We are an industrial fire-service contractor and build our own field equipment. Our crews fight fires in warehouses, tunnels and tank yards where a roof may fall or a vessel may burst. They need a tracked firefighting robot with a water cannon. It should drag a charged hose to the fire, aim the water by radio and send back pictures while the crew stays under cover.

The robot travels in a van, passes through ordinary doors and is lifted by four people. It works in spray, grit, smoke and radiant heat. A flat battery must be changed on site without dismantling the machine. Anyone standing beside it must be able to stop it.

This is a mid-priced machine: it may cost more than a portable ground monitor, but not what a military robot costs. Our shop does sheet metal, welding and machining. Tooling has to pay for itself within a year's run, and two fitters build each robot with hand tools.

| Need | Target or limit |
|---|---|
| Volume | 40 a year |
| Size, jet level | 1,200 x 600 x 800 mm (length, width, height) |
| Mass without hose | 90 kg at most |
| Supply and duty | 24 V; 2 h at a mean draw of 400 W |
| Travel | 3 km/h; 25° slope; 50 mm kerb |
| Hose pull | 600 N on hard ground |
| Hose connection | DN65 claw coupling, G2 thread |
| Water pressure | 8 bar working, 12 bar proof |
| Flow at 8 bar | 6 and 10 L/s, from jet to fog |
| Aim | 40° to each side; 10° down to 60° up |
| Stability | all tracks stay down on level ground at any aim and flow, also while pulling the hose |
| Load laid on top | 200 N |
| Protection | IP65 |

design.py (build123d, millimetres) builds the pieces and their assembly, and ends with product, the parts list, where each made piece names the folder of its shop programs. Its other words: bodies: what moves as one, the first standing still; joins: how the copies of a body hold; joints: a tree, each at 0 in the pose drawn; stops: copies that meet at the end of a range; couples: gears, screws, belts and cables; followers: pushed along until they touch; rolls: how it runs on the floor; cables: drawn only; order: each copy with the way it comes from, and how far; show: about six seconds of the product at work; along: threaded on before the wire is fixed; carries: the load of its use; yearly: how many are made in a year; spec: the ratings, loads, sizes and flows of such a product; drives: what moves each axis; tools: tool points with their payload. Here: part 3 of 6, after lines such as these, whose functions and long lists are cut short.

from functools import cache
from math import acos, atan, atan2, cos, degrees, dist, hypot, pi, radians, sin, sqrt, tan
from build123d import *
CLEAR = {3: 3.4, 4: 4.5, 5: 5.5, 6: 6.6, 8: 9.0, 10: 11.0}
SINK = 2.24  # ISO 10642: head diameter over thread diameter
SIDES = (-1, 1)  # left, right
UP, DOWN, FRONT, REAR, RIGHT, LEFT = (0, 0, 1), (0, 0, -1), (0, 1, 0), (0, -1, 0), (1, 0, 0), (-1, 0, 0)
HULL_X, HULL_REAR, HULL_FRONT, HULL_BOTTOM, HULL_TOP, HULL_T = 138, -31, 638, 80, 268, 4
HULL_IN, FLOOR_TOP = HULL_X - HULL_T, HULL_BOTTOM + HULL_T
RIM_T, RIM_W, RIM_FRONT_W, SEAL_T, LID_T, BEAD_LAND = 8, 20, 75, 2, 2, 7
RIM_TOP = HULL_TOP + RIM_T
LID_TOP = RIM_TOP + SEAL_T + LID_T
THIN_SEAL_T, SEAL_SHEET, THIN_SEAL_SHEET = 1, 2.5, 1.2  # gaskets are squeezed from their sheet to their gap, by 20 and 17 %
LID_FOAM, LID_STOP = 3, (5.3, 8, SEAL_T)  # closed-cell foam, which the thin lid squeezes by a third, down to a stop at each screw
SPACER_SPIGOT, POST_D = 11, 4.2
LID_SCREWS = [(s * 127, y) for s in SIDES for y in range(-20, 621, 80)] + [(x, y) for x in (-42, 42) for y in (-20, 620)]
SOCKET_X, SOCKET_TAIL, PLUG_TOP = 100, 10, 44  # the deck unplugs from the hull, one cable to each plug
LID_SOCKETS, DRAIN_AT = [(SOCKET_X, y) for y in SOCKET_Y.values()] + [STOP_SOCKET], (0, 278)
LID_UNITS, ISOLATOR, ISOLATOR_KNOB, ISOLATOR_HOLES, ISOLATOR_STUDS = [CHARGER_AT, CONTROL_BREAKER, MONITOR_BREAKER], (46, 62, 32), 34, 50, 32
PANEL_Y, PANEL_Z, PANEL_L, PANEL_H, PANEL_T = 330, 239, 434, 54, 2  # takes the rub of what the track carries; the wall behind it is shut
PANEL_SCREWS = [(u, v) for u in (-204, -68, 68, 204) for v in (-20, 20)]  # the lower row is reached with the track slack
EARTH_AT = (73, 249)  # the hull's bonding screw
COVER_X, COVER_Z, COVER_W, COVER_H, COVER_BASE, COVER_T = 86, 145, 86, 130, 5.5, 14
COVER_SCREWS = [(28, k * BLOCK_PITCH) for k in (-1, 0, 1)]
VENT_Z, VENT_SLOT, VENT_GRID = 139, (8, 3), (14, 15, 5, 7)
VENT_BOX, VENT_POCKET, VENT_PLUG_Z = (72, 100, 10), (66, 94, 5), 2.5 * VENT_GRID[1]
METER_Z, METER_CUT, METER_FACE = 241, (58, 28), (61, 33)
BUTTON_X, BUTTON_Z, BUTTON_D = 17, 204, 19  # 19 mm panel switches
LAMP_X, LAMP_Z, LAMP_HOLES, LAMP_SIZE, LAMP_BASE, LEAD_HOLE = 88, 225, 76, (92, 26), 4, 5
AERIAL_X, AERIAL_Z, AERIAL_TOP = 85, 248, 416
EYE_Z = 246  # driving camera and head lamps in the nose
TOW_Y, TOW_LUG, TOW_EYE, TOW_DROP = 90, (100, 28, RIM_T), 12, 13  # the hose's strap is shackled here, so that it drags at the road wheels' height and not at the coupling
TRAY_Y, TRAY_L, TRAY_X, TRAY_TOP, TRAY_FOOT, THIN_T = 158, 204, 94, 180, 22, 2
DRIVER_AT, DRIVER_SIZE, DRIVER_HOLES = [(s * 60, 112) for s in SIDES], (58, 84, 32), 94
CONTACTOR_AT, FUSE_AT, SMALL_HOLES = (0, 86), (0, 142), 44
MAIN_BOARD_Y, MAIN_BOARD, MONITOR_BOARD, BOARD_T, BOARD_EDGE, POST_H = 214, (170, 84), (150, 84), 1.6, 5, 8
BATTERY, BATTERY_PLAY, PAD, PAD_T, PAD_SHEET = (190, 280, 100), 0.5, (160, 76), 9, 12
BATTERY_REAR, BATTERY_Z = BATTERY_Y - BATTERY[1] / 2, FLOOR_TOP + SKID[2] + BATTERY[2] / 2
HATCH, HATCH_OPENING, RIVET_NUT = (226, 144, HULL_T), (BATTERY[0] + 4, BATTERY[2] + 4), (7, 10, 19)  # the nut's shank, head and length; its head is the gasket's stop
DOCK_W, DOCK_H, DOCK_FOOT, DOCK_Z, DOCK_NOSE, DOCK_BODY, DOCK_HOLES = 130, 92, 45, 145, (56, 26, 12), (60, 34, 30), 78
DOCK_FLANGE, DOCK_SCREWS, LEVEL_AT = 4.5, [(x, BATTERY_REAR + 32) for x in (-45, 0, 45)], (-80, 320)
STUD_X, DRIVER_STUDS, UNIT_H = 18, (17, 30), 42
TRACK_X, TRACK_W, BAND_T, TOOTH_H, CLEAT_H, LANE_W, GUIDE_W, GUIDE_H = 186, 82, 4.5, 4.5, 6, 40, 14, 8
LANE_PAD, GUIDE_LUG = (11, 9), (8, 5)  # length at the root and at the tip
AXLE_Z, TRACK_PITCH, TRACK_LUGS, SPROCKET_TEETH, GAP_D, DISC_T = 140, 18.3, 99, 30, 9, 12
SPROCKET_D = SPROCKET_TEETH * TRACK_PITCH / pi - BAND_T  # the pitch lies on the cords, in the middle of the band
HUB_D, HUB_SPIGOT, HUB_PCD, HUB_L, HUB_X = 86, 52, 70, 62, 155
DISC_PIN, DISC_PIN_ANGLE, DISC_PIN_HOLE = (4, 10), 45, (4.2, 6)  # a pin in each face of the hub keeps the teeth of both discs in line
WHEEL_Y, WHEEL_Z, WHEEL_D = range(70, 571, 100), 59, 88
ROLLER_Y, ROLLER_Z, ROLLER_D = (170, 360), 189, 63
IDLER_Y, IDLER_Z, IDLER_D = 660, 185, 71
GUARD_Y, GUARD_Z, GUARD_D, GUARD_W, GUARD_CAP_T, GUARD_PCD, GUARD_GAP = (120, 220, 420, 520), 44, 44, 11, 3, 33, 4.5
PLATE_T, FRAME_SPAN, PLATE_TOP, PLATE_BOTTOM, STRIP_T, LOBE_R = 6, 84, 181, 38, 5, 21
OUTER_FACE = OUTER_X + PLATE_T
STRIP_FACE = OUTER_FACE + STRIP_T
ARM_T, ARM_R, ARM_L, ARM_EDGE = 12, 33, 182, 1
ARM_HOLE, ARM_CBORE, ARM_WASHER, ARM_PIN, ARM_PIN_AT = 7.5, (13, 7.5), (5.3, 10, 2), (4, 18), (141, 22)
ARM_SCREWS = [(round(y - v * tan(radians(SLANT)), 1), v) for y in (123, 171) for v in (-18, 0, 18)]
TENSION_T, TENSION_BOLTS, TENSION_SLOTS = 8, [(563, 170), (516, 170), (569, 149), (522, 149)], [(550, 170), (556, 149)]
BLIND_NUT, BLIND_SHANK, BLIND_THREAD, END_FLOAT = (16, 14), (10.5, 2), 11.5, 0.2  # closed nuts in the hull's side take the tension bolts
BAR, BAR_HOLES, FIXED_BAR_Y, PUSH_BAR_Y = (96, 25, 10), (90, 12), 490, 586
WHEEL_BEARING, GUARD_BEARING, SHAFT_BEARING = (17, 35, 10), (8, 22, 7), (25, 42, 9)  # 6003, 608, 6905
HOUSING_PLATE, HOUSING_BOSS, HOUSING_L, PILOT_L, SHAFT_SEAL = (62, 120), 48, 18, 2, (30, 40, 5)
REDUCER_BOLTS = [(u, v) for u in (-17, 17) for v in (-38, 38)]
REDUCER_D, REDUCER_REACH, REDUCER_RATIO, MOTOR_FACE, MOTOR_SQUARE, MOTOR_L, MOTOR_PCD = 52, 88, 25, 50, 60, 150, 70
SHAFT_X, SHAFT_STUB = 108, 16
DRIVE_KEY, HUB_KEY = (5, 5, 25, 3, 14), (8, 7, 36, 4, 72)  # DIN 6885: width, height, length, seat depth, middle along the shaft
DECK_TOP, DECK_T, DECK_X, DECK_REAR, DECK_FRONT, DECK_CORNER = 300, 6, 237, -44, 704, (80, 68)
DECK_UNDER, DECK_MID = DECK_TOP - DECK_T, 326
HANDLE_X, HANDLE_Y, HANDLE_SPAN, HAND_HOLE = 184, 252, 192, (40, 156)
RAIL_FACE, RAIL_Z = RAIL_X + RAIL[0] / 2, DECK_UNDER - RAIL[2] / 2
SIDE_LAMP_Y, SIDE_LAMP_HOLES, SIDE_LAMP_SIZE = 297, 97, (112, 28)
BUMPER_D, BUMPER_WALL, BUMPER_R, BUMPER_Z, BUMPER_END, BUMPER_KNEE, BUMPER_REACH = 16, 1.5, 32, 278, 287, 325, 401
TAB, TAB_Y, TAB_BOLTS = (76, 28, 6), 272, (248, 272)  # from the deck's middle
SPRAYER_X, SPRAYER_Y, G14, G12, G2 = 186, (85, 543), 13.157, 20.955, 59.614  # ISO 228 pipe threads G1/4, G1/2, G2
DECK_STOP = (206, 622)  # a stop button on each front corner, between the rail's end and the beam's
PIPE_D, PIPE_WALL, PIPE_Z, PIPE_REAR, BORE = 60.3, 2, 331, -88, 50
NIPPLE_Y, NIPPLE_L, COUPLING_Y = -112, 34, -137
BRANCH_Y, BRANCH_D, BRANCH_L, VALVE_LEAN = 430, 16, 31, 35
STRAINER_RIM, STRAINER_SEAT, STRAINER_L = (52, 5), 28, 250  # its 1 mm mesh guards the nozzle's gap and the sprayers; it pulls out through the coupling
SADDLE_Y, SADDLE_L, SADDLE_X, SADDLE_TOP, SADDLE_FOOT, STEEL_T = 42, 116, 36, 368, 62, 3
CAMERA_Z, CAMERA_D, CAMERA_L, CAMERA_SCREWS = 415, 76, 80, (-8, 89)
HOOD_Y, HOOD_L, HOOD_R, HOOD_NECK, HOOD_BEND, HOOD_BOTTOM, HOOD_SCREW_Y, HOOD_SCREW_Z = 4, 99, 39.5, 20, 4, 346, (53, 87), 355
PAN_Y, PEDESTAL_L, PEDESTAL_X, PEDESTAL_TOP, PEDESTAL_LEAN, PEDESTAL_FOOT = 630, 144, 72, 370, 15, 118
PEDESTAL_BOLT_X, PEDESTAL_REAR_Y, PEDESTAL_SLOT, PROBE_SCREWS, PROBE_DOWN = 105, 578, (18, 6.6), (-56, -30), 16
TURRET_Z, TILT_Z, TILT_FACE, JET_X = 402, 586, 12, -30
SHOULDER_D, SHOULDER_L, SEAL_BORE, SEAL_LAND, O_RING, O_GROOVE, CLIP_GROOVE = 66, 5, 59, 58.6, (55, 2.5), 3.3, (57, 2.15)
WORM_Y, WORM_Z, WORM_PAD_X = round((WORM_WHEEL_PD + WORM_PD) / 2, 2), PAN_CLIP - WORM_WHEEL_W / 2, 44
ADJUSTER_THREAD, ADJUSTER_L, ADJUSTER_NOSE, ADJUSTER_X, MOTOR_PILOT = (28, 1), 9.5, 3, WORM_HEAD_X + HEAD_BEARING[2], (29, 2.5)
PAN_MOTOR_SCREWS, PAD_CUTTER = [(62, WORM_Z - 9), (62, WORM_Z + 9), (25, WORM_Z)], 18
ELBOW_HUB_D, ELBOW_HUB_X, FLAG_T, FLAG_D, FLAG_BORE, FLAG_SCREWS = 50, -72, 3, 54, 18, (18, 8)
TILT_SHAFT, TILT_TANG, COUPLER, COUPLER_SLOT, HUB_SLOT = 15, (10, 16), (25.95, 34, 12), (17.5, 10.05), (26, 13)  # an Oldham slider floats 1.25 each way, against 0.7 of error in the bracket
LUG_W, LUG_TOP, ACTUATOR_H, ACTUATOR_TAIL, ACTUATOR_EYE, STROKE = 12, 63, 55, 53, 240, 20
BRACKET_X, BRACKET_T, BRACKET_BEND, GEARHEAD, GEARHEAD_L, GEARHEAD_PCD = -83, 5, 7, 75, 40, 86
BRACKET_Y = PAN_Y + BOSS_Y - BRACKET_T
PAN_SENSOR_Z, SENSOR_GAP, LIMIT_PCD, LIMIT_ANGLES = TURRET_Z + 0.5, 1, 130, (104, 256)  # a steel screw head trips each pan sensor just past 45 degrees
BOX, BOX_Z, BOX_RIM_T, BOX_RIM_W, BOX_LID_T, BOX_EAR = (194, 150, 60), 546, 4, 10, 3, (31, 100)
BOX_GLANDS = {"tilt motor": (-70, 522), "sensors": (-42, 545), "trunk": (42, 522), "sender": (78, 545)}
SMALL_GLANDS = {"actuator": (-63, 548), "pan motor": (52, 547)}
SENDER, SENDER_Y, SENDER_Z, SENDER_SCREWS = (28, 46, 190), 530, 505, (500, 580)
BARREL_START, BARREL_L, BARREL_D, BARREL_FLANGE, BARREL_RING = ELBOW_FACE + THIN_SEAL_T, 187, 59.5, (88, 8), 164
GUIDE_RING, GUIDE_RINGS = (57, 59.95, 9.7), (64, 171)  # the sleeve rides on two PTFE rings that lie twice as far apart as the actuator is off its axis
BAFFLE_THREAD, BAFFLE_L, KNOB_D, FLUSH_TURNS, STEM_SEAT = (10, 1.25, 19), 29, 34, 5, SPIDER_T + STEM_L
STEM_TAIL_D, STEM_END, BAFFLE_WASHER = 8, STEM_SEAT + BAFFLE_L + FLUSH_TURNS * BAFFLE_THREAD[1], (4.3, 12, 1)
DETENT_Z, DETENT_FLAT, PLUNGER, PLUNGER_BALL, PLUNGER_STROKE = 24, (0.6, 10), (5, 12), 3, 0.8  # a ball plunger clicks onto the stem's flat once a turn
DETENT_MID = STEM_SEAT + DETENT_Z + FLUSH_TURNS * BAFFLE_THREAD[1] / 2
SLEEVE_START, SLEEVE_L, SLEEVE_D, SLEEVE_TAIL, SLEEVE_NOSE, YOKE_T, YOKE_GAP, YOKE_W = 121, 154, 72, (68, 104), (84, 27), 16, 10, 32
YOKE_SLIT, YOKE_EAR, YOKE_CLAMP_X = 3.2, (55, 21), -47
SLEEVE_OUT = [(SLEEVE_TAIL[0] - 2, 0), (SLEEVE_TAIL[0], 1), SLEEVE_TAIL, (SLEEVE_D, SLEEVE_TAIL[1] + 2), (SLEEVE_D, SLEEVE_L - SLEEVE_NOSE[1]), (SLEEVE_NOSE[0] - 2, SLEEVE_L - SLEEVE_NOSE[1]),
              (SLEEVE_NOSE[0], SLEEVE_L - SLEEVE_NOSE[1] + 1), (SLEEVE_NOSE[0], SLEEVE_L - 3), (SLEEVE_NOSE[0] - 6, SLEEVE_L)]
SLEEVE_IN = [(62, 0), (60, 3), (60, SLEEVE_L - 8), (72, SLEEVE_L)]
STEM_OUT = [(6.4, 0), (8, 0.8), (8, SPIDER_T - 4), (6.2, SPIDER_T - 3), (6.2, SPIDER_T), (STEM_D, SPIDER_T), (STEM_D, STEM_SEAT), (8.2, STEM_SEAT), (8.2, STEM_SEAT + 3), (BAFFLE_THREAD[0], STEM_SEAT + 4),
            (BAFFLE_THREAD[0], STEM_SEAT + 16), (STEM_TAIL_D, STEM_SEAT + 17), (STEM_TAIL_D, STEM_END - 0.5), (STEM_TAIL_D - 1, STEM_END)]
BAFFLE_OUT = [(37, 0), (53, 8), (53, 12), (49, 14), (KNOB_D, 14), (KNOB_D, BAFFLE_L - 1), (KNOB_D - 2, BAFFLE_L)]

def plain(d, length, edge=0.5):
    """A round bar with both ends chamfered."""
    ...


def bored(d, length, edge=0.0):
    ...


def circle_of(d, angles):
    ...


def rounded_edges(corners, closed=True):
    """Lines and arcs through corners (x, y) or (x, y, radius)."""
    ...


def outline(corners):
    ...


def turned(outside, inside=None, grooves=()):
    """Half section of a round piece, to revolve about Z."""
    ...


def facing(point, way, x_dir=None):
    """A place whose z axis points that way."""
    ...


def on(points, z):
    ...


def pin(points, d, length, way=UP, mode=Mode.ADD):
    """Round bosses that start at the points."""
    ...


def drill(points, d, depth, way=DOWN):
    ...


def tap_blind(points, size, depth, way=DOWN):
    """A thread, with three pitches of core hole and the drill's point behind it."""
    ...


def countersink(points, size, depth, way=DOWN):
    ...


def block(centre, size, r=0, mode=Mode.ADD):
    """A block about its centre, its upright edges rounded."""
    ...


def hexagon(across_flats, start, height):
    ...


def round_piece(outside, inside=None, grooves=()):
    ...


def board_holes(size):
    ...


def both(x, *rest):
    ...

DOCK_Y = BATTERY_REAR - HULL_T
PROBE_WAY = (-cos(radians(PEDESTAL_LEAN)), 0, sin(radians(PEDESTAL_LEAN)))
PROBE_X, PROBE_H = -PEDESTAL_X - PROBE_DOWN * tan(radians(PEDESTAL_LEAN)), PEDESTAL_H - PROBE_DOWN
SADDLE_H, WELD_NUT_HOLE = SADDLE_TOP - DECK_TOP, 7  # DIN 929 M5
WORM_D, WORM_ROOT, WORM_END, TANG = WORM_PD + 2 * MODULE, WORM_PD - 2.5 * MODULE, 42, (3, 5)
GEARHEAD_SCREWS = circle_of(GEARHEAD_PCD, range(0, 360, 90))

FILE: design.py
def make_baffle_stem():
    depth, length = DETENT_FLAT
    with BuildPart() as stem:
        revolve(turned(STEM_OUT), Axis.Z)
        block((0, STEM_TAIL_D / 2, DETENT_MID), (STEM_TAIL_D, 2 * depth, length), mode=Mode.SUBTRACT)
        tap_blind([(0, 0, STEM_END)], 4, 9)
    return stem.part


def make_baffle():
    size, pitch, depth = BAFFLE_THREAD
    with BuildPart() as baffle:  # its knob is knurled
        revolve(turned(BAFFLE_OUT, bored(size - pitch, BAFFLE_L)), Axis.Z)
        drill([(0, 0, 0)], size, depth, UP)
        drill([(0, KNOB_D / 2, DETENT_Z)], PLUNGER[0], KNOB_D / 2, REAR)
    return baffle.part


def make_spray_sleeve():
    return round_piece(SLEEVE_OUT, SLEEVE_IN)


@cache
def yoke_outline():
    with BuildSketch() as shape:
        Circle(SLEEVE_NOSE[0] / 2)
        RectangleRounded(YOKE_W, LUG_TOP + 2, 3, align=(Align.CENTER, Align.MIN))
        RectangleRounded(*YOKE_EAR, 2, align=(Align.MAX, Align.CENTER))
        fillet([v for v in shape.vertices() if abs(Vector(v).length - SLEEVE_NOSE[0] / 2) < 0.01 and v.X < YOKE_W], 3.5)
        with Locations((0, ACTUATOR_H - 6.1)):
            RectangleRounded(YOKE_GAP, LUG_TOP, 3.2, align=(Align.CENTER, Align.MIN), mode=Mode.SUBTRACT)
    return shape.sketch


def make_sleeve_yoke():
    with BuildPart() as yoke:
        extrude(yoke_outline(), YOKE_T)
        drill([(0, 0, YOKE_T)], SLEEVE_D, YOKE_T)
        block((-YOKE_EAR[0], 0, YOKE_T / 2), (YOKE_EAR[0], YOKE_SLIT, YOKE_T), mode=Mode.SUBTRACT)
        drill([(YOKE_CLAMP_X, YOKE_EAR[1] / 2, YOKE_T / 2)], CLEAR[5], YOKE_EAR[1] / 2, REAR)
        drill([(YOKE_CLAMP_X, 0, YOKE_T / 2)], 5, YOKE_EAR[1] / 2, REAR)
        drill([(YOKE_W / 2, ACTUATOR_H, YOKE_T / 2)], CLEAR[6], YOKE_W / 2, LEFT)
        drill([(0, ACTUATOR_H, YOKE_T / 2)], 6, YOKE_W / 2, LEFT)
    return yoke.part


# ---- Standard parts ----
CAP_HEAD, BUTTON_HEAD = {3: 5.5, 4: 7, 5: 8.5, 6: 10, 8: 13}, {4: 7.6, 5: 9.5, 10: 17.5}
HEX_HEAD, KEY_SIZE = {4: (7, 2.8), 6: (10, 4), 8: (13, 5.3), 10: (16, 6.4)}, {3: 2.5, 4: 3, 5: 4, 6: 5, 8: 6, 10: 8}


@cache
def screw(standard, size, length):
    """The origin lies under the head, or in the top face of a countersunk one, and the shank points to -z."""
    shank = [(size - 0.8, -length), (size, 0.4 - length)]
    with BuildPart() as part:
        if standard == "ISO4017":
            flats, top = HEX_HEAD[size]
            hexagon(flats, 0, top)
            revolve(turned([(2 * flats, 0), (2 * flats, top - 0.29 * flats), (flats * 0.98, top)]), Axis.Z, mode=Mode.INTERSECT)
            revolve(turned(shank + [(size, 0)]), Axis.Z)
        else:
            d = {"ISO4762": CAP_HEAD, "ISO7380": BUTTON_HEAD}.get(standard, {}).get(size, 0)
            head, top = {"ISO4762": ([(size, 0), (d, 0), (d, 0.9 * size), (0.9 * d, size)], size),
                         "ISO7380": ([(size, 0), (d, 0), (d, 0.1 * size), (0.8 * d, 0.38 * size), (0.9 * size, 0.55 * size)], 0.55 * size),
                         "ISO10642": ([(size, (1 - SINK) * size / 2), (SINK * size, 0)], 0)}[standard]
            revolve(turned(shank + head), Axis.Z)
            key = KEY_SIZE[size] * (1 if standard == "ISO4762" else 0.8)
            extrude(Pos(0, 0, top) * outline(circle_of(key / cos(pi / 6), range(0, 360, 60))), 0.42 * size, dir=DOWN, mode=Mode.SUBTRACT)
    return part.part


def nut(bore, flats, height):
    with BuildPart() as part:
        hexagon(flats, 0, height)
        drill([(0, 0, height)], bore, height)
    return part.part


@cache
def ring(bore, outside, width):
    return round_piece(bored(outside, width), bored(bore, width))


def inner_ring(bearing):
    bore, outside, width = bearing
    return round_piece(bored(round(bore + 0.32 * (outside - bore), 1), width), bored(bore, width, 0.3))


def outer_ring(bearing):
    bore, outside, width = bearing
    step = round(bore + 0.72 * (outside - bore), 1)
    gap = round(bore + 0.32 * (outside - bore), 1) + 0.1
    return round_piece(plain(outside, width, 0.3), [(step, 0), (step, 0.3), (gap, 0.3), (gap, width - 0.3), (step, width - 0.3), (step, width)])


def o_ring(bore, cord):
    with BuildPart() as part:
        Torus((bore + cord) / 2, cord / 2)
    return part.part


def parallel_key(key):
    with BuildPart() as part:
        with BuildSketch():
            SlotOverall(key[2], key[0])
        extrude(amount=key[1])
    return part.part


def make_circlip():
    with BuildPart() as clip:
        pin([(-1.4, 0, 0)], 65.8, 2)
        pin(CLIP_EYES, 7.4, 2)
        drill([(0, 0, 2)], CLIP_GROOVE[0], 2)
        drill(CLIP_EYES, 2.5, 2, UP)
        block((31, 0, 1), (12, 4, 2), mode=Mode.SUBTRACT)
    return clip.part


CLIP_EYES = on(circle_of(64.2, (-9, 9)), 0)


def make_spring_pin():
    d, length = DISC_PIN
    with BuildPart() as tube:
        revolve(turned(plain(d, length, 0.3), bored(0.6 * d, length)), Axis.Z)
        block((d / 2, 0, length / 2), (d, 0.4, length), mode=Mode.SUBTRACT)
    return tube.part


def make_blind_nut():
    """z: from the sheet's inner face into the hull."""
    (d, height), (shank, depth) = BLIND_NUT, BLIND_SHANK
    return round_piece([(shank, -depth), (shank, 0), (d, 0), (d, height - 1), (d - 2, height)], [(8, -depth), (8, BLIND_THREAD), (0, BLIND_THREAD), (0, height)])


def make_rivet_nut():
    """z: out of the sheet."""
    shank, head, length = RIVET_NUT
    return round_piece([(shank, -length), (shank, 0), (head, 0), (head, SEAL_T)], [(0, -length), (0, 4 - length), (5, 4 - length), (5, SEAL_T)])


def make_arm_pin():
    d, length = ARM_PIN
    with BuildPart() as dowel:
        revolve(turned([(d - 0.8, -length), (d, 0.6 - length), (d, 6), (d - 1, 6.5)]), Axis.Z)
        hexagon(7, 0, 3.2)
    return dowel.part


def make_plunger():
    """z: from its mouth to its socket."""
    d, length = PLUNGER
    with BuildPart() as plunger:
        revolve(turned(plain(d, length, 0.4), [(PLUNGER_BALL - 0.3, 0), (PLUNGER_BALL + 0.06, 0.4), (PLUNGER_BALL + 0.06, PLUNGER_BALL), (0, PLUNGER_BALL), (0, length)]), Axis.Z)
        extrude(Pos(0, 0, length) * outline(circle_of(2.5 / cos(pi / 6), range(0, 360, 60))), 2, dir=DOWN, mode=Mode.SUBTRACT)
    return plunger.part


def make_plunger_ball():
    with BuildPart() as ball:
        with Locations((0, 0, PLUNGER_BALL / 2 - PLUNGER_STROKE)):
            Sphere(PLUNGER_BALL / 2)
    return ball.part


def make_weld_nut():
    with BuildPart() as part:
        hexagon(9, 0, 4)
        pin([(0, 0, 0)], WELD_NUT_HOLE - 0.1, 0.7, DOWN)
        drill([(0, 0, 4)], 5, 4.7)
    return part.part


def make_guard_nut():
    with BuildPart() as part:
        hexagon(13, 0, 6.8)
        revolve(turned([(12.2, 6.8), (12.2, 8.3), (10.4, 9.2)]), Axis.Z)
        drill([(0, 0, 9.2)], 8, 9.2)
    return part.part


def make_socket():
    with BuildPart() as socket:
        revolve(turned([(16, -SOCKET_TAIL), (16, 13)]), Axis.Z)
        hexagon(19, 0, 3.5)
    return socket.part


def make_plug():
    return round_piece([(18, 4), (19, 4.5), (19, 16), (17, 17), (17, 34), (14, PLUG_TOP)], [(16, 4), (16, 13), (0, 13), (0, PLUG_TOP)])


def gland(size, flats, d, top, bore):
    with BuildPart() as body:
        revolve(turned([(size, -8), (size, 0), (0.8 * flats, 3.5), (0.8 * flats, 6), (d, 7), (d, top - 6), (0.8 * flats, top)]), Axis.Z)
        hexagon(flats, 0, 3.5)
        drill([(0, 0, top)], bore, top + 8)
    return body.part


INSERT_HOLES, SENSOR_LEAD = {"tilt up": (-2, -2), "tilt down": (-2, 2), "pan left": (2, -2), "pan right": (2, 2)}, 2.4


def make_gland_insert():
    with BuildPart() as insert:
        pin([(0, 0, 10)], 10, 9)
        drill(on(INSERT_HOLES.values(), 10), SENSOR_LEAD, 9, UP)
    return insert.part


def make_drain():
    with BuildPart() as drain:
        hexagon(17, 0, 6)
        pin([(0, 0, 0)], 12, HULL_T + 4, DOWN)
        drill([(0, 0, 2)], 6, HULL_T + 6)
        drill([(0, 10, 2.5)], 2, 20, REAR)
    return drain.part


def make_guide_ring():
    bore, outside, width = GUIDE_RING
    with BuildPart() as band:
        add(ring(*GUIDE_RING))
        block((bore / 2, 0, width / 2), (outside - bore + 2, 2, width), mode=Mode.SUBTRACT)
    return band.part


def make_grease_plug():
    with BuildPart() as plug:
        revolve(turned([(4.8, -6), (6, -5.4), (6, 0)]), Axis.Z)
        extrude(outline(circle_of(3 / cos(pi / 6), range(0, 360, 60))), 2.3, dir=DOWN, mode=Mode.SUBTRACT)
    return plug.part


def make_board_post():
    return ring(3, POST_D, THIN_T + POST_H)


# ---- Bought units ----
def track_path():
    """The wheels in the order that the track passes them, and the direction of its outward normal where it leaves each."""
    wheels = [(0, AXLE_Z, SPROCKET_D / 2), (WHEEL_Y[0], WHEEL_Z, WHEEL_D / 2 + TOOTH_H), (WHEEL_Y[-1], WHEEL_Z, WHEEL_D / 2 + TOOTH_H), (IDLER_Y, IDLER_Z, IDLER_D / 2 + TOOTH_H)]
    leaves = [atan2(b[1] - a[1], b[0] - a[0]) - acos((a[2] - b[2]) / dist(a[:2], b[:2])) for a, b in zip(wheels, wheels[1:] + wheels[:1])]
    return wheels, leaves


def track_loop(offset):
    wheels, leaves = track_path()
    spot = lambda w, a: (w[0] + (w[2] + offset) * cos(a), w[1] + (w[2] + offset) * sin(a))
    edges = []
    for k, wheel in enumerate(wheels):
        a, b = leaves[k - 1], leaves[k]
        edges += [Edge.make_three_point_arc(spot(wheel, a), spot(wheel, a + (b - a) % (2 * pi) / 2), spot(wheel, b)), Edge.make_line(spot(wheel, b), spot(wheels[(k + 1) % 4], b))]
    return edges


def track_teeth():
    """A place for each tooth on the band's inner face, y pointing outward. They are evenly spaced on the cords; the first lies at the back of the sprocket."""
    edges, places = track_loop(BAND_T / 2), []
    length, first = sum(e.length for e in edges), (pi - track_path()[1][-1]) % (2 * pi) * (SPROCKET_D + BAND_T) / 2
    for n in range(TRACK_LUGS):
        run = (first + n * length / TRACK_LUGS) % length
        for edge in edges:
            if run <= edge.length:
                way = edge.tangent_at(run / edge.length)
                places.append(Location(edge.position_at(run / edge.length), (0, 0, degrees(atan2(way.Y, way.X)) + 180)) * Pos(0, -BAND_T / 2))
                break
            run -= edge.length
    return places


def make_track():
    band = lambda a, b: Face(Wire(track_loop(b)), [Wire(track_loop(a))])
    half, top = TRACK_W / 2, BAND_T + CLEAT_H
    with BuildPart() as lug:
        extrude(outline([(-3.6, 1), (-3.3, 0), (-1.5, 0.1 - TOOTH_H), (1.5, 0.1 - TOOTH_H), (3.3, 0), (3.6, 1)]), half, both=True)
        for (root, tip), start, end, width in ((LANE_PAD, 1, -TOOTH_H, LANE_W), (GUIDE_LUG, -TOOTH_H, -TOOTH_H - GUIDE_H, GUIDE_W)):
            extrude(outline([(-root / 2, start), (-tip / 2, end), (tip / 2, end), (root / 2, start)]), width / 2, both=True)
    with BuildPart() as cleat:
        extrude(outline([(-4.5, BAND_T - 1), (4.5, BAND_T - 1), (2.5, top), (-2.5, top)]), half, both=True)
        extrude(Plane.YZ * outline([(BAND_T - 1, -half), (top, 11 - half), (top, half - 11), (BAND_T - 1, half)]), 5, both=True, mode=Mode.INTERSECT)
    with BuildPart() as track:
        extrude(band(0, BAND_T), half, both=True)
        with Locations(*track_teeth()):
            add([lug.part, cleat.part])
    return track.part


MOTOR_BOLTS = circle_of(MOTOR_PCD, range(45, 360, 90))


def make_reducer():
    """z: along the output, from the hull's wall; x: toward the motor."""
    with BuildPart() as case:
        block((0, 0, -4), (REDUCER_D, 92, 8), 6)
        pin([(0, 0, 0)], SHAFT_BEARING[1], PILOT_L)
        pin([(0, 0, 0)], REDUCER_D - 1, REDUCER_REACH, DOWN)
        block((0, 0, -REDUCER_REACH), (REDUCER_D,) * 3, 4)
        split(bisect_by=Plane((3 - REDUCER_D / 2, 0, -REDUCER_REACH), z_dir=(1, 0, 1)))  # the bevel stage's outer corner
        block(((MOTOR_FACE + 22) / 2, 0, -REDUCER_REACH), (MOTOR_FACE - 22, MOTOR_SQUARE, MOTOR_SQUARE))
        drill([(0, 0, PILOT_L)], 37, PILOT_L)
        drill([(0, 0, 0)], 30.2, 32)
        drill([(0, 0, 0)], 16.2, REDUCER_REACH + 8)
        drill([(0, 0, 14.2 - REDUCER_REACH)], 36.2, 6.2)
        drill([(MOTOR_FACE, 0, -REDUCER_REACH)], 24.2, MOTOR_FACE - 18.9, LEFT)
        drill([(MOTOR_FACE, 0, -REDUCER_REACH)], 16.2, MOTOR_FACE, LEFT)
        drill([(MOTOR_FACE, 0, -REDUCER_REACH)], 50, 3.5, LEFT)
        drill(on(REDUCER_BOLTS, 0), 6, 8)
        drill([(MOTOR_FACE, u, v - REDUCER_REACH) for u, v in MOTOR_BOLTS], 4, 12, LEFT)
    return case.part


def make_reducer_output():
    with BuildPart() as output:
        pin([(0, 0, 0)], 30, 31.9, DOWN)
        pin([(0, 0, 0)], 16, REDUCER_REACH + 7, DOWN)
        pin([(0, 0, 14.1 - REDUCER_REACH)], 36, 6, DOWN)
        drill([(0, 0, 0)], SHAFT_STUB, HULL_IN - SHAFT_X + 0.5)
        block((5, 0, -13), (10.6, DRIVE_KEY[0], 26), mode=Mode.SUBTRACT)
    return output.part


def make_reducer_input():
    with BuildPart() as sleeve:
        revolve(turned([(16, 8.1), (16, 19), (24, 19), (24, MOTOR_FACE - 3.1)], [(0, 8.1), (0, MOTOR_FACE - 30.5), (14, MOTOR_FACE - 30.5), (14, MOTOR_FACE - 3.1)]), Axis.Z)
        block((5, 0, MOTOR_FACE - 14), (8.6, 5, 28), mode=Mode.SUBTRACT)
    return sleeve.part


def make_drive_motor():
    """60 mm servo frame. z: from its face to the brake and the encoder."""
    with BuildPart() as case:
        block((0, 0, 56), (MOTOR_SQUARE, MOTOR_SQUARE, 112), 3)
        block((0, 0, 123), (MOTOR_SQUARE - 2, MOTOR_SQUARE - 2, 22), 6)
        pin([(0, 0, 134)], 52, MOTOR_L - 134)
        pin([(0, 0, 0)], 50, 3, DOWN)
        pin([(s * 11, 0, MOTOR_L) for s in SIDES], 15, 8)  # sockets: power, and brake with encoder
        for u, v in MOTOR_BOLTS:
            block((1.08 * u, 1.08 * v, 7 + MOTOR_L / 2), (13, 13, MOTOR_L), 3, Mode.SUBTRACT)
        drill(on(MOTOR_BOLTS, 7), CLEAR[4], 7)
        drill([(0, 0, -3)], 14.2, MOTOR_L - 4, UP)
        drill([(0, 0, 18)], 33, 84, UP)
    return case.part


def make_motor_rotor():
    with BuildPart() as rotor:
        revolve(turned([(14, -30), (14, 18.1), (32, 18.1), (32, 101.9), (14, 101.9), (14, MOTOR_L - 8)]), Axis.Z)
        block((6.5, 0, -17), (5, 5, 20))  # its key
    return rotor.part


def eared_unit(size, span, ear):
    """A case that two ears hold down."""
    with BuildPart() as unit:
        block((0, 0, size[2] / 2), size, 3)
        block((0, 0, 1.5), (ear, span + 10, 3), 3)
        drill([(0, s * span / 2, 3) for s in SIDES], CLEAR[4], 3)
    return unit.part


def make_servo_driver():
    with BuildPart() as driver:
        add(eared_unit(DRIVER_SIZE, DRIVER_HOLES, DRIVER_SIZE[0]))
        for x in range(-20, 21, 8):
            block((x, -24, DRIVER_SIZE[2] - 3), (4, DRIVER_SIZE[1], 6), mode=Mode.SUBTRACT)
        pin(both(*DRIVER_STUDS, DRIVER_SIZE[2]), 6, 9)
        block((0, DRIVER_STUDS[1], DRIVER_SIZE[2] + 3), (13, 6, 6))
        pin(both(15, -DRIVER_SIZE[1] / 2, 16), 14, 6, REAR)
    return driver.part


def make_terminal_unit():
    """Two power studs and one small socket."""
    with BuildPart() as unit:
        add(eared_unit((38, 34, UNIT_H), SMALL_HOLES, 14))
        pin(both(10, 0, UNIT_H), 6, 9)
        block((0, 11, UNIT_H + 2), (8, 6, 4))
    return unit.part


def make_battery():
    width, height, depth = DOCK_NOSE
    with BuildPart() as pack:
        block((0, 0, 0), BATTERY, 8)
        chamfer(pack.edges().filter_by(Plane.XY), 2.5)
        block((0, (depth + 1 - BATTERY[1]) / 2, DOCK_Z - BATTERY_Z), (width + 0.4, depth + 1, height + 0.4), mode=Mode.SUBTRACT)  # its half of the connector
        block((0, BATTERY[1] / 2 - 12, 0), (90, 24, 26), mode=Mode.SUBTRACT)  # the grip
        block((0, BATTERY[1] / 2 - 14, 20), (90, 20, 14), mode=Mode.SUBTRACT)
    return pack.part


def make_battery_socket():
    """z: from the stop toward the rear; y: up."""
    (width, height, depth), nose = DOCK_BODY, HULL_T + DOCK_NOSE[2]
    with BuildPart() as socket:
        block((0, 0, -nose / 2), (*DOCK_NOSE[:2], nose), 3)
        chamfer(socket.edges().group_by(Axis.Z)[0], 2)
        block((0, 0, DOCK_FLANGE / 2), (DOCK_HOLES + 12, height, DOCK_FLANGE), 3)
        block((0, 0, depth / 2), DOCK_BODY, 3)
        pin(both(STUD_X, height / 2, 2 * depth / 3), 6, 10, FRONT)
        pin([(0, 0, depth)], 14, 6)  # charging inlet
        drill(both(DOCK_HOLES / 2, 0, DOCK_FLANGE), CLEAR[4], DOCK_FLANGE)
    return socket.part


def make_isolator():
    """z: up from the lid's underside."""
    with BuildPart() as isolator:
        block((0, 0, -ISOLATOR[2] / 2), ISOLATOR, 5)
        pin([(0, 0, 0)], ISOLATOR_KNOB, 5)
        block((0, 0, 11), (ISOLATOR_KNOB - 2, 7, 12), 3)
        pin([(0, s * ISOLATOR_STUDS / 2, -ISOLATOR[2]) for s in SIDES], 6, 9, DOWN)
        drill([(0, s * ISOLATOR_HOLES / 2, 0) for s in SIDES], 4, 8)
    return isolator.part


def make_charging_plug():
    return round_piece([(20, 0), (20, 26), (12, 32)], [(14, 0), (14, 6.5), (0, 6.5), (0, 32)])


def wall_unit(posts, size):
    """A small case on two tapped posts."""
    span = posts[1] - posts[0]
    with BuildPart() as unit:
        pin(both(span / 2, 0, 0), 9, 16)
        block((0, 0, 16 + size[2] / 2), size, 2)
        drill(both(span / 2, 0, 0), 4, 10, UP)
    return unit.part


def lamp_base(size, holes):
    with BuildPart() as base:
        block((0, 0, LAMP_BASE / 2), (*size, LAMP_BASE), 11)
        countersink(both(holes / 2, 0, LAMP_BASE), 3, LAMP_BASE)
    return base.part


def lamp_lens(size, holes, count):
    length = holes - 11
    with BuildPart() as lens:
        block((0, 0, 2.5), (length, size[1] - 4, 5), 8)
        chamfer(lens.edges().group_by(Axis.Z)[-1], 2)
        with Locations((0, 0, 2)), GridLocations((length - 8) / count, 0, count, 1):
            Sphere(5.5, arc_size1=0, align=(Align.CENTER, Align.CENTER, Align.MIN))
    return lens.part


def make_membrane():
    with BuildPart() as vent:
        revolve(turned([(11, -6), (12, -5.5), (12, 0), (16, 0), (16, 7), (14, 8)]), Axis.Z)
        hexagon(17, 0, 4)
        drill([(0, 0, -6)], 7, 8, UP)
        drill([(-9, 0, 5.5)], 2, 18, RIGHT)
    return vent.part


def make_meter():
    with BuildPart() as meter:
        block((0, 0, 1), (*METER_FACE, 2), 1)
        block((0, 0, -6), (METER_CUT[0] - 0.4, METER_CUT[1] - 0.4, 12))
        block((-2, 3, 1.75), (40, 14, 0.5), mode=Mode.SUBTRACT)
        pin([(x, -10, 2) for x in (4, 17)], 5, 0.6)
        for s in SIDES:
            x = s * (METER_CUT[0] / 2 - 0.2)
            block((x - s * 1.7, 0, -6), (1.4, 12, 12), mode=Mode.SUBTRACT)
            extrude(Plane.XZ * outline([(x, -HULL_T - 0.05), (x + s * 0.7, -HULL_T - 0.05), (x, -HULL_T - 4)]), 4, both=True)
    return meter.part


def panel_body(front, depth):
    return round_piece([(16, -depth), (16, -12), (BUTTON_D, -12), (BUTTON_D, 0), *front])


BREAKER_BOOT, BREAKER_L = [(24, 0), (24, 5), (14, 7), (13, 13), (9, 15)], 36


def make_front_camera():
    with BuildPart() as camera:
        add(panel_body([(26, 0), (26, 28), (24, 30)], 18))
        drill([(0, 0, 30)], 20, 2)
        pin([(0, 0, 28)], 14, 1.5)
    return camera.part


def make_stop_head():
    return round_piece([(18, 10), (18, 15), (29, 16), (29, 23), (26, 26), (14, 27.5)])


def make_key_switch():
    with BuildPart() as switch:
        add(panel_body([(25, 0), (25, 3), (22, 5)], 30))
        block((0, 0, 8), (5, 18, 6), 2)
    return switch.part


def make_blade_aerial():
    """z: out of the wall; y: up."""
    top = AERIAL_TOP - AERIAL_Z
    with BuildPart() as aerial:
        pin([(0, 0, -HULL_T - 4)], 8, HULL_T + 4)
        pin([(0, 0, 0)], 12, 21)
        extrude(Pos(0, 0, 19) * outline([(-7, -8, 3), (7, -8, 3), (5.5, top, 2), (-3, top, 2), (-5.5, top - 10)]), 8, dir=UP)
    return aerial.part


def make_handle():
    span, drop = HANDLE_SPAN / 2, 26
    with BuildPart() as handle:
        with BuildSketch(Plane((0, -span, 0))):
            Circle(5)
        sweep(path=Plane.YZ * Wire(rounded_edges([(-span, 0), (-span, -drop, 12), (span, -drop, 12), (span, 0)], closed=False)))
        drill([(0, s * span, 0) for s in SIDES], 4, 12)
    return handle.part


def make_sprayer_fitting():
    with BuildPart() as fitting:
        hexagon(22, 0, 23)
        revolve(turned([(40, 0), (40, 17), (20, 23)]), Axis.Z, mode=Mode.INTERSECT)
        pin([(0, 0, 0)], G14, DECK_T + 9, DOWN)
        drill([(0, 0, 23)], G14, 11)
        drill([(0, 0, 23)], 7, 40)
    return fitting.part


def make_sprayer():
    with BuildPart() as sprayer:
        revolve(turned([(G14, -9), (G14, 0), (17, 0), (17, 3), (19, 4), (19, 12), (17.5, 13), (19, 14), (19, 19), (16, 23), (16, 26), (13, 27)], [(7, -9), (7, 20), (1.5, 24), (1.5, 27)]), Axis.Z)
    return sprayer.part


def make_hose_tee():
    """Its thread opens at z = 0, and two 8 mm push-in ports lie along y."""
    with BuildPart() as tee:
        hexagon(17, -12, 12)
        pin([(0, 0, -12)], 14, 7, DOWN)
        pin([(0, -20, -19)], 14, 40, FRONT)
        drill([(0, 0, 0)], G14, 11)
        drill([(0, 0, 0)], 6, 19)
        drill([(0, -20, -19)], 8, 40, FRONT)
    return tee.part


def make_hose_plug():
    return round_piece([(8, -14), (8, 0), (11, 0), (11, 6)])


def make_spray_valve():
    """z: along the flow; y: toward the drive."""
    with BuildPart() as valve:
        hexagon(26, 0, 52)
        pin([(0, 0, 26)], 20, 20, FRONT)
        pin([(0, 0, 52)], 15, 12)
        pin([(-7, 0, 62)], 14, 27, RIGHT)
        drill([(0, 0, 0)], G12, 14, UP)
        drill([(0, 0, 0)], 8, 62, UP)
        drill([(-4, 0, 62)], 8, 24, RIGHT)
    return valve.part


def make_valve_drive():
    with BuildPart() as drive:
        block((0, 36, 30), (44, 32, 66), 4)
        seam(outline([(-22, 20, 4), (22, 20, 4), (22, 52, 4), (-22, 52, 4)]), 42)
        with BuildSketch(Plane.XZ.offset(-52)):
            with Locations((0, 24)):
                Circle(10)
                with PolarLocations(10, 8):
                    Circle(2.5)
        extrude(amount=-8)
    return drive.part


def make_pressure_sensor():
    with BuildPart() as sensor:
        revolve(turned([(24, 0), (24, 40), (12, 42), (12, GAUGE_L)]), Axis.Z)
        hexagon(27, 0, 16)
        drill([(0, 0, 0)], G12, 14, UP)
    return sensor.part


GAUGE_L = 46


def make_strainer():
    """z: along the flow, from its seat. Rim, pull bar and the cone's four ribs; the mesh between them is left out"""
    rim, width = STRAINER_RIM[0] + 0.05, STRAINER_RIM[1]  # the rim springs in its bore, and the flow holds it on its seat
    with BuildPart() as strainer:
        revolve(turned([(rim, -width), (rim, -0.5), (rim - 1, 0), (48, 0), (14, STRAINER_L)], [(46, -width), (46, 0), (12, STRAINER_L - 1), (0, STRAINER_L - 1), (0, STRAINER_L)]), Axis.Z)
        with BuildSketch(Plane.XY.offset(8)):
            with GridLocations(33, 33, 2, 2):
                Rectangle(30, 30)
        extrude(amount=STRAINER_L - 16, mode=Mode.SUBTRACT)
        pin([(0, -24, -width / 2)], 3, 48, FRONT)
    return strainer.part


def make_coupling():
    """DN65 claw coupling, G2 inside. z: from its face toward the pipe."""
    with BuildPart() as coupling:
        revolve(turned([(107, 0), (110, 1.5), (110, 14), (103, 17), (102, 34), (90, 40), (88, 45), (84, 47)],
                       [(83, 0), (83, 7), (62, 7), (54, 22), (54, NIPPLE_Y - COUPLING_Y), (G2, NIPPLE_Y - COUPLING_Y), (G2, 47)]), Axis.Z)
        for angle in CLAWS:
            claw = Plane.XZ * outline([(53, 2), (53, 12), (62, 12, 4), (66, -4), (66, -22, 4), (56, -22, 2), (56, -15), (59, -15), (59, -2)])
            revolve(Rot(0, 0, angle - 15) * claw, Axis.Z, 30)
        block((0, 0, 36), (106, 22, 14), 2)
        drill([(0, 0, NIPPLE_Y - COUPLING_Y)], G2, 26, UP)
    return coupling.part


CLAWS = (-42, 138)


def make_camera():
    """z: along its view, from the face; y: up."""
    drop = CAMERA_Z - SADDLE_TOP
    with BuildPart() as camera:
        pin([(0, 0, 0)], CAMERA_D, CAMERA_L, DOWN)
        block((0, 12 - drop, -CAMERA_L / 2 - 2), (66, 24, CAMERA_L - 4))
        block((0, 1.5 - drop, -sum(CAMERA_SCREWS) / 2), (24, 3, CAMERA_SCREWS[1] - CAMERA_SCREWS[0] + 12))
        drill([(0, 3 - drop, -y) for y in CAMERA_SCREWS], CLEAR[3], 3, REAR)
        drill([(0, 0, 0)], CAMERA_D - 6, 2)
        block((0, 0, -4), (31, 24, 8), 3, Mode.SUBTRACT)
        pin([(0, 0, -8)], 13, 3)
        drill([(0, 0, -5)], 9, 1)
    return camera.part


def make_camera_light():
    with BuildPart() as light:
        block((0, -23, -1.25), (22, 11, 1.5), 5)
    return light.part


def make_camera_bezel():
    with BuildPart() as bezel:
        revolve(Rot(0, 0, 170) * turned(bored(CAMERA_D - 6.2, 3), bored(CAMERA_D - 15, 3)), Axis.Z, 200)
    return bezel.part


def make_probe():
    """z: off the pedestal's wall; x: forward."""
    with BuildPart() as probe:
        block((sum(PROBE_SCREWS) / 2, 0, 1), (38, 12, 2), 3)
        block((-18, 0, 8), (16, 12, 16), 2)
        revolve(Plane((-26, 0, 10), x_dir=UP, z_dir=RIGHT) * turned([(11, 0), (11, 50), (12, 50), (12, 124), (8, 128)]), Axis((0, 0, 10), RIGHT))
        block((-24, 0, 1), (16, 12, 2))
        drill([(y, 0, 2) for y in PROBE_SCREWS], CLEAR[3], 2)
        drill([(y, 0, 2) for y in PROBE_SCREWS], 7.5, 20, UP)
    return probe.part


def seam(section, z):
    """The joint between two shells of a case: a shallow groove round that section."""
    extrude(Pos(0, 0, z - 0.3) * (Face(section.wire().offset_2d(0.5)) - Face(section.wire().offset_2d(-0.5))), 0.6, dir=UP, mode=Mode.SUBTRACT)


def make_tilt_motor():
    """z: from the gearhead's face to the motor's end."""
    square, ties = outline([(*corner, 4) for corner in circle_of(GEARHEAD * sqrt(2), range(0, 360, 90))]), circle_of(50, (45, 225))
    with BuildPart() as motor:
        extrude(square, GEARHEAD_L, dir=UP)
        chamfer(motor.edges().group_by(Axis.Z)[-1], 1)
        seam(square, GEARHEAD_L - 6)
        pin([(0, 0, 0)], 30, 3, DOWN)
        can = [(64, GEARHEAD_L), (64, GEARHEAD_L + 3), (59, GEARHEAD_L + 5), (59, 115), (55, 118), (28, 118), (26, 121)]
        revolve(turned(can, grooves=[(58, z, 0.6) for z in (GEARHEAD_L + 9, 112)]), Axis.Z)
        pin([(0, -26, 105)], 12, 8, REAR)
        drill(on(ties, 118), 10, 4)  # the heads of its two tie bolts
        pin(on(ties, 114), 7, 4)
        drill(on(ties, 118), 3, 2)
        drill(on(GEARHEAD_SCREWS, GEARHEAD_L), CLEAR[5], GEARHEAD_L)
        drill([(0, 0, -3)], TILT_SHAFT + 0.1, 33, UP)
        drill([(0, 0, 5)], 24.2, 10, UP)
    return motor.part


def make_tilt_shaft():
    (flats, length), end = TILT_TANG, BRACKET_X - ELBOW_HUB_X - COUPLER[2]
    with BuildPart() as shaft:
        revolve(turned([(TILT_SHAFT - 1, end), (TILT_SHAFT, end + 0.5), (TILT_SHAFT, 5.1), (24, 5.1), (24, 14.9), (TILT_SHAFT, 14.9), (TILT_SHAFT, 29)]), Axis.Z)
        for s in SIDES:
            block((0, s * flats, end + length / 2), (TILT_SHAFT, flats, length), mode=Mode.SUBTRACT)
    return shaft.part


PAN_GEARBOX_T, PAN_CAN = 26, (12, 38, 44, 115)  # its can: how far forward, diameter, from and to above the worm

def make_pan_motor():
    """z: along its output, from the face; x: forward; y: up. Its can stands upright, well behind the bumper."""
    forward, d, start, end = PAN_CAN
    centre = (forward, 0, PAN_GEARBOX_T / 2)
    with BuildPart() as motor:
        extrude(outline([(-16, -17, 5), (25, -17, 5), (31, 14, 5), (31, start, 2), (-7, start, 2), (-7, 22, 5), (-16, 13, 5), (-16, 7), (-24, 4, 3), (-24, -4, 3), (-16, -7)]), PAN_GEARBOX_T, dir=UP)
        revolve(facing(centre, FRONT) * turned([(d - 4, start), (d, start + 2), (d, end - 3), (d - 6, end)]), Axis(centre, FRONT))
        pin([(0, 0, 0)], *MOTOR_PILOT, DOWN)
        drill([(0, 0, 0)], 20, 8)
        drill([(0, 0, 0)], 8.1, 24, UP)
        drill([(0, 0, 6)], 16.2, 8, UP)
        drill([(y - WORM_Y, z - WORM_Z, PAN_GEARBOX_T) for y, z in PAN_MOTOR_SCREWS], CLEAR[4], PAN_GEARBOX_T)
    return motor.part


def make_pan_shaft():
    end = WORM_END - WORM_PAD_X
    with BuildPart() as shaft:
        revolve(turned([(8, end + 0.3), (8, 6.1), (16, 6.1), (16, 13.9), (8, 13.9), (8, 23)]), Axis.Z)
        block((0, 0, end - 1.85), (TANG[0] - 0.05, 7, 4.3))
    return shaft.part


def make_actuator():
    """z: along the nozzle from the tilt axis; y: up from the rod."""
    rear, motor = 82, 35
    gear_case, screws = outline([(-20, -13, 5), (20, -13, 5), (20, motor + 22, 19.9), (-20, motor + 22, 19.9)]), on([(0, motor + 18), *both(16, 15)], rear)
    with BuildPart() as case:
        extrude(Pos(0, 0, rear) * gear_case, 20, dir=UP)
        chamfer(case.edges().group_by(Axis.Z)[0], 1)
        for z in (6, 14):
            seam(gear_case, rear + z)
        drill(screws, 5.5, 3, UP)
        pin([(x, y, z + 3) for x, y, z in screws], 4.5, 2.5, DOWN)
        revolve(Pos(0, motor, rear + 20) * turned([(39, 0), (39, 92), (35, 96)]), Axis((0, motor, 0), UP))
        block((0, 0, rear + 71), (28, 26, 102), 3)
        block((0, 1, (rear + ACTUATOR_TAIL - 7) / 2), (LUG_W + 16, 18, rear - ACTUATOR_TAIL + 7), 3)
        block((0, 1, ACTUATOR_TAIL), (LUG_W, 18, 18), mode=Mode.SUBTRACT)
        revolve(Pos(-8, motor + 8, rear) * turned([(11, -5), (14, -3.5), (16, 0)]), Axis((-8, motor + 8, 0), UP))  # the cable's outlet
        drill([(LUG_W / 2 + 8, 0, ACTUATOR_TAIL)], CLEAR[6], 8, LEFT)
        drill([(0, 0, ACTUATOR_TAIL)], 6, LUG_W / 2 + 8, LEFT)
        drill([(0, 0, rear + 122)], 12.1, 40)
        drill([(0, 0, 180)], 18.1, STROKE + 10)
    return case.part


def make_actuator_rod():
    with BuildPart() as rod:
        revolve(turned([(18, 170), (18, 180), (12, 180), (12, ACTUATOR_EYE - 11)]), Axis.Z)
        block((0, 0, ACTUATOR_EYE - 2.5), (YOKE_GAP - 0.1, 12, 19), 3.2)
        drill([(YOKE_GAP, 0, ACTUATOR_EYE)], 6.05, 2 * YOKE_GAP, LEFT)
    return rod.part


def make_sender():
    with BuildPart() as sender:
        block((0, 0, 0), SENDER, 9)
        block((0, 0, 3 - SENDER[2] / 2), (*SENDER[:2], 6), mode=Mode.SUBTRACT)
        fillet(sender.edges().group_by(Axis.Z)[0], 4)
        block((0, -2, 4 - SENDER[2] / 2), (18, 32, 8), 7)  # the end cap
        drill([(-SENDER[0] / 2, 0, z - SENDER_Z) for z in SENDER_SCREWS], 4, 8, RIGHT)
        seam(outline([(u * SENDER[0] / 2, v * SENDER[1] / 2, 9) for u, v in ((-1, -1), (1, -1), (1, 1), (-1, 1))]), 22 - SENDER[2] / 2)
        for y in (-14, 14):
            revolve(Pos(0, y, SENDER[2] / 2) * turned([(11, 0), (11, 44)], grooves=[(8, z, 1.5) for z in (17, 25, 38)]), Axis((0, y, 0), UP))
            revolve(Plane((6, y, SENDER[2] / 2 + 46), x_dir=FRONT, z_dir=(-1, 0, -0.04)) * turned([(9, 0), (12, 2), (10.5, 146), (8, 148)]), Axis((6, y, SENDER[2] / 2 + 46), (-1, 0, -0.04)))
    return sender.part


def make_cable_clip():
    with BuildPart() as clip:
        block((0, 0, 0.75), (12, 12, 1.5), 3)
        pin([(-10, -5, 5.5)], 11, 10, FRONT)
        block((-7, 0, 0.75), (6, 10, 1.5))
        drill([(-10, -5, 5.5)], 8, 10, FRONT)
        drill([(0, 0, 1.5)], CLEAR[4], 1.5)
    return clip.part


# ---- Where the copies stand. Left ones come first; most point their z the way they are put in from ----
def out(s, x, y, z):
    """On side s, pointing outward."""
    return facing((s * x, y, z), (s, 0, 0))


def outward(x, points):
    return [out(s, x, y, z) for s in SIDES for y, z in points]


def inward(x, points):
    return [facing((s * x, y, z), (-s, 0, 0)) for s in SIDES for y, z in points]


def upright(x, thickness, points=((0, 0),)):
    """A flat piece on each side, its inner face x from the middle."""
    return [facing((x if s > 0 else -x - thickness, y, z), RIGHT) for s in SIDES for y, z in points]


def standing(points, z):
    return [Pos(x, y, z) for x, y in points]


def hanging(points, z):
    return [facing((x, y, z), DOWN) for x, y in points]


def rearward(points, y):
    return [facing((x, y, z), REAR) for x, z in points]


def forward(points, y):
    return [facing((x, y, z), FRONT, LEFT) for x, z in points]


def within(frames, points, z=0, turn=Rot()):
    return [frame * Pos(x, y, z) * turn for frame in frames for x, y in points]


HERE, FLIP, AXLE = [(0, 0)], Rot(180, 0, 0), [(0, AXLE_Z)]
ROAD_AT, ROLLER_AT, IDLER_AT, GUARD_AT = [(y, WHEEL_Z) for y in WHEEL_Y], [(y, ROLLER_Z) for y in ROLLER_Y], [(IDLER_Y, IDLER_Z)], [(y, GUARD_Z) for y in GUARD_Y]
WHEEL_AT = ROAD_AT + ROLLER_AT + IDLER_AT
WASHER_T, LOCK_WASHER_T, TAB_WASHER, HOOD_WASHER = 2, 2.5, (8.4, 16, 1.6), (5.3, 10, 1)
REDUCERS = outward(HULL_IN, AXLE)
MOTORS = [place * facing((MOTOR_FACE, 0, -REDUCER_REACH), RIGHT) for place in REDUCERS]
SHAFTS = outward(SHAFT_X, AXLE)
DISCS = [place for s in SIDES for place in (facing((s * (HUB_X + 2), 0, AXLE_Z), (-s, 0, 0)), out(s, HUB_X + HUB_L - 2, 0, AXLE_Z))]
GUARD_X = STRIP_FACE + GUARD_GAP + GUARD_BEARING[2]
CAPS = [place * Rot(0, 0, 47 * k) for k, place in enumerate(outward(GUARD_X, GUARD_AT))]
COVERS = [facing((s * COVER_X, HULL_REAR, COVER_Z), REAR, (s, 0, 0)) for s in SIDES]
LAMPS = rearward(both(LAMP_X, LAMP_Z), HULL_REAR) + forward(both(LAMP_X, EYE_Z), HULL_FRONT)
SIDE_LAMPS = outward(RAIL_FACE, [(SIDE_LAMP_Y, RAIL_Z)])
BARS = [Pos(s * x, y, PLATE_TOP + BAR[2] / 2) for s in SIDES for x, y in ((TRACK_X, FIXED_BAR_Y), (TRACK_X + TENSION_T - 1, PUSH_BAR_Y))]
JACK_L, HOSE_Z, BRANCH_SEAT = 110, DECK_UNDER - 19, PIPE_D / 2 + 17
DOCK, NOSE, VENT = rearward([(0, DOCK_Z)], DOCK_Y), forward([(0, BATTERY_Z)], HULL_FRONT), forward([(0, VENT_Z)], HULL_REAR + HULL_T)
ARM_WASHERS = outward(OUTER_FACE + ARM_T - ARM_CBORE[1], [(y, AXLE_Z + v) for y, v in ARM_SCREWS])
TAB_AT = [(DECK_MID + end * y, BUMPER_Z) for end in SIDES for y in TAB_BOLTS]
CAMERA, HOOD_AT = facing((0, 0, CAMERA_Z), REAR), [(y, HOOD_SCREW_Z) for y in HOOD_SCREW_Y]
PROBE = facing((PROBE_X, PAN_Y, DECK_TOP + PROBE_H), PROBE_WAY)
VALVE = facing((BRANCH_SEAT, BRANCH_Y, PIPE_Z), RIGHT) * Rot(0, 0, VALVE_LEAN)
PAN = Pos(0, PAN_Y, TURRET_Z)
TILT = facing((TILT_FACE, PAN_Y, TILT_Z), RIGHT)
WORM = facing((0, PAN_Y + WORM_Y, TURRET_Z + WORM_Z), RIGHT)
PAN_MOTOR = WORM * Pos(0, 0, WORM_PAD_X)
TILT_MOTOR = facing((BRACKET_X, PAN_Y, TILT_Z), LEFT, REAR)
TILT_SENSOR_X = ELBOW_HUB_X - FLAG_T - SENSOR_GAP
JET = facing((JET_X, PAN_Y, TILT_Z), FRONT, LEFT)
BAFFLE, STEM_TIP = JET * Pos(0, 0, BARREL_START + STEM_SEAT), JET * Pos(0, 0, BARREL_START + STEM_END)
DETENT = BAFFLE * facing((0, STEM_TAIL_D / 2 - DETENT_FLAT[0] + PLUNGER_STROKE, DETENT_Z), FRONT)
BOX_AT = facing((0, BRACKET_Y, BOX_Z), REAR)
RETAINERS = [PAN * Rot(0, 0, 90) * FLIP, TILT * FLIP]
BOARDS = [Pos(0, MAIN_BOARD_Y, TRAY_TOP), BOX_AT * Pos(0, 0, THIN_T)]
POSTS = within(BOARDS[:1], board_holes(MAIN_BOARD)) + within(BOARDS[1:], board_holes(MONITOR_BOARD))
LID_SOCKET_AT, DRAIN = standing(LID_SOCKETS, LID_TOP), hanging([DRAIN_AT], HULL_BOTTOM)
BOX_GLAND_AT, SMALL_GLAND_AT = (hanging(glands.values(), BOX_Z - BOX[1] / 2) for glands in (BOX_GLANDS, SMALL_GLANDS))
SWITCHES, LID_SWITCHES = rearward(both(BUTTON_X, BUTTON_Z), HULL_REAR) + forward([(0, EYE_Z)], HULL_FRONT), standing(LID_UNITS, LID_TOP)
DECK_SWITCHES = standing(both(*DECK_STOP), DECK_TOP)
BOX_LID_Z = BOX[2] + BOX_RIM_T + THIN_SEAL_T
BITE, THIN_BITE = (SEAL_SHEET - SEAL_T) / 2, (THIN_SEAL_SHEET - THIN_SEAL_T) / 2

PLACES = {
    "Hull floor": [Pos()], "Hull side": upright(HULL_IN, HULL_T), "Rear wall": rearward(HERE, HULL_REAR + HULL_T), "Hull rim": standing(HERE, HULL_TOP),
    "Lid gasket": standing(HERE, RIM_TOP - (LID_FOAM - SEAL_T) / 2), "Lid stop": standing(LID_SCREWS, RIM_TOP), "Hull lid": standing(HERE, RIM_TOP + SEAL_T), "Lid screw": standing(LID_SCREWS, LID_TOP),
    "Side panel": outward(HULL_X, [(PANEL_Y, PANEL_Z)]), "Drain": DRAIN, "Drain nut": within(DRAIN, HERE, -HULL_T, FLIP),
    "Panel screw": outward(HULL_X + PANEL_T, [(PANEL_Y + u, PANEL_Z + v) for u, v in PANEL_SCREWS]), "Earth screw": outward(HULL_X, [EARTH_AT]), "Tow lug": [out(1, -TOW_LUG[2] / 2, TOW_Y, HULL_BOTTOM)],
    "Rear cover": COVERS, "Cover screw": within(COVERS, COVER_SCREWS, COVER_BASE), "Vent box": VENT, "Vent membrane": within(VENT, [(0, VENT_PLUG_Z)], VENT_BOX[2]),
    "Battery meter": rearward([(0, METER_Z)], HULL_REAR), "Stop button": SWITCHES[:1] + DECK_SWITCHES, "Stop head": SWITCHES[:1] + DECK_SWITCHES, "Key switch": SWITCHES[1:2], "Charging socket": LID_SWITCHES[:1],
    "Control breaker": LID_SWITCHES[1:2], "Monitor breaker": LID_SWITCHES[2:], "Front camera": SWITCHES[2:], "Charging plug": within(DOCK, HERE, DOCK_BODY[2]),
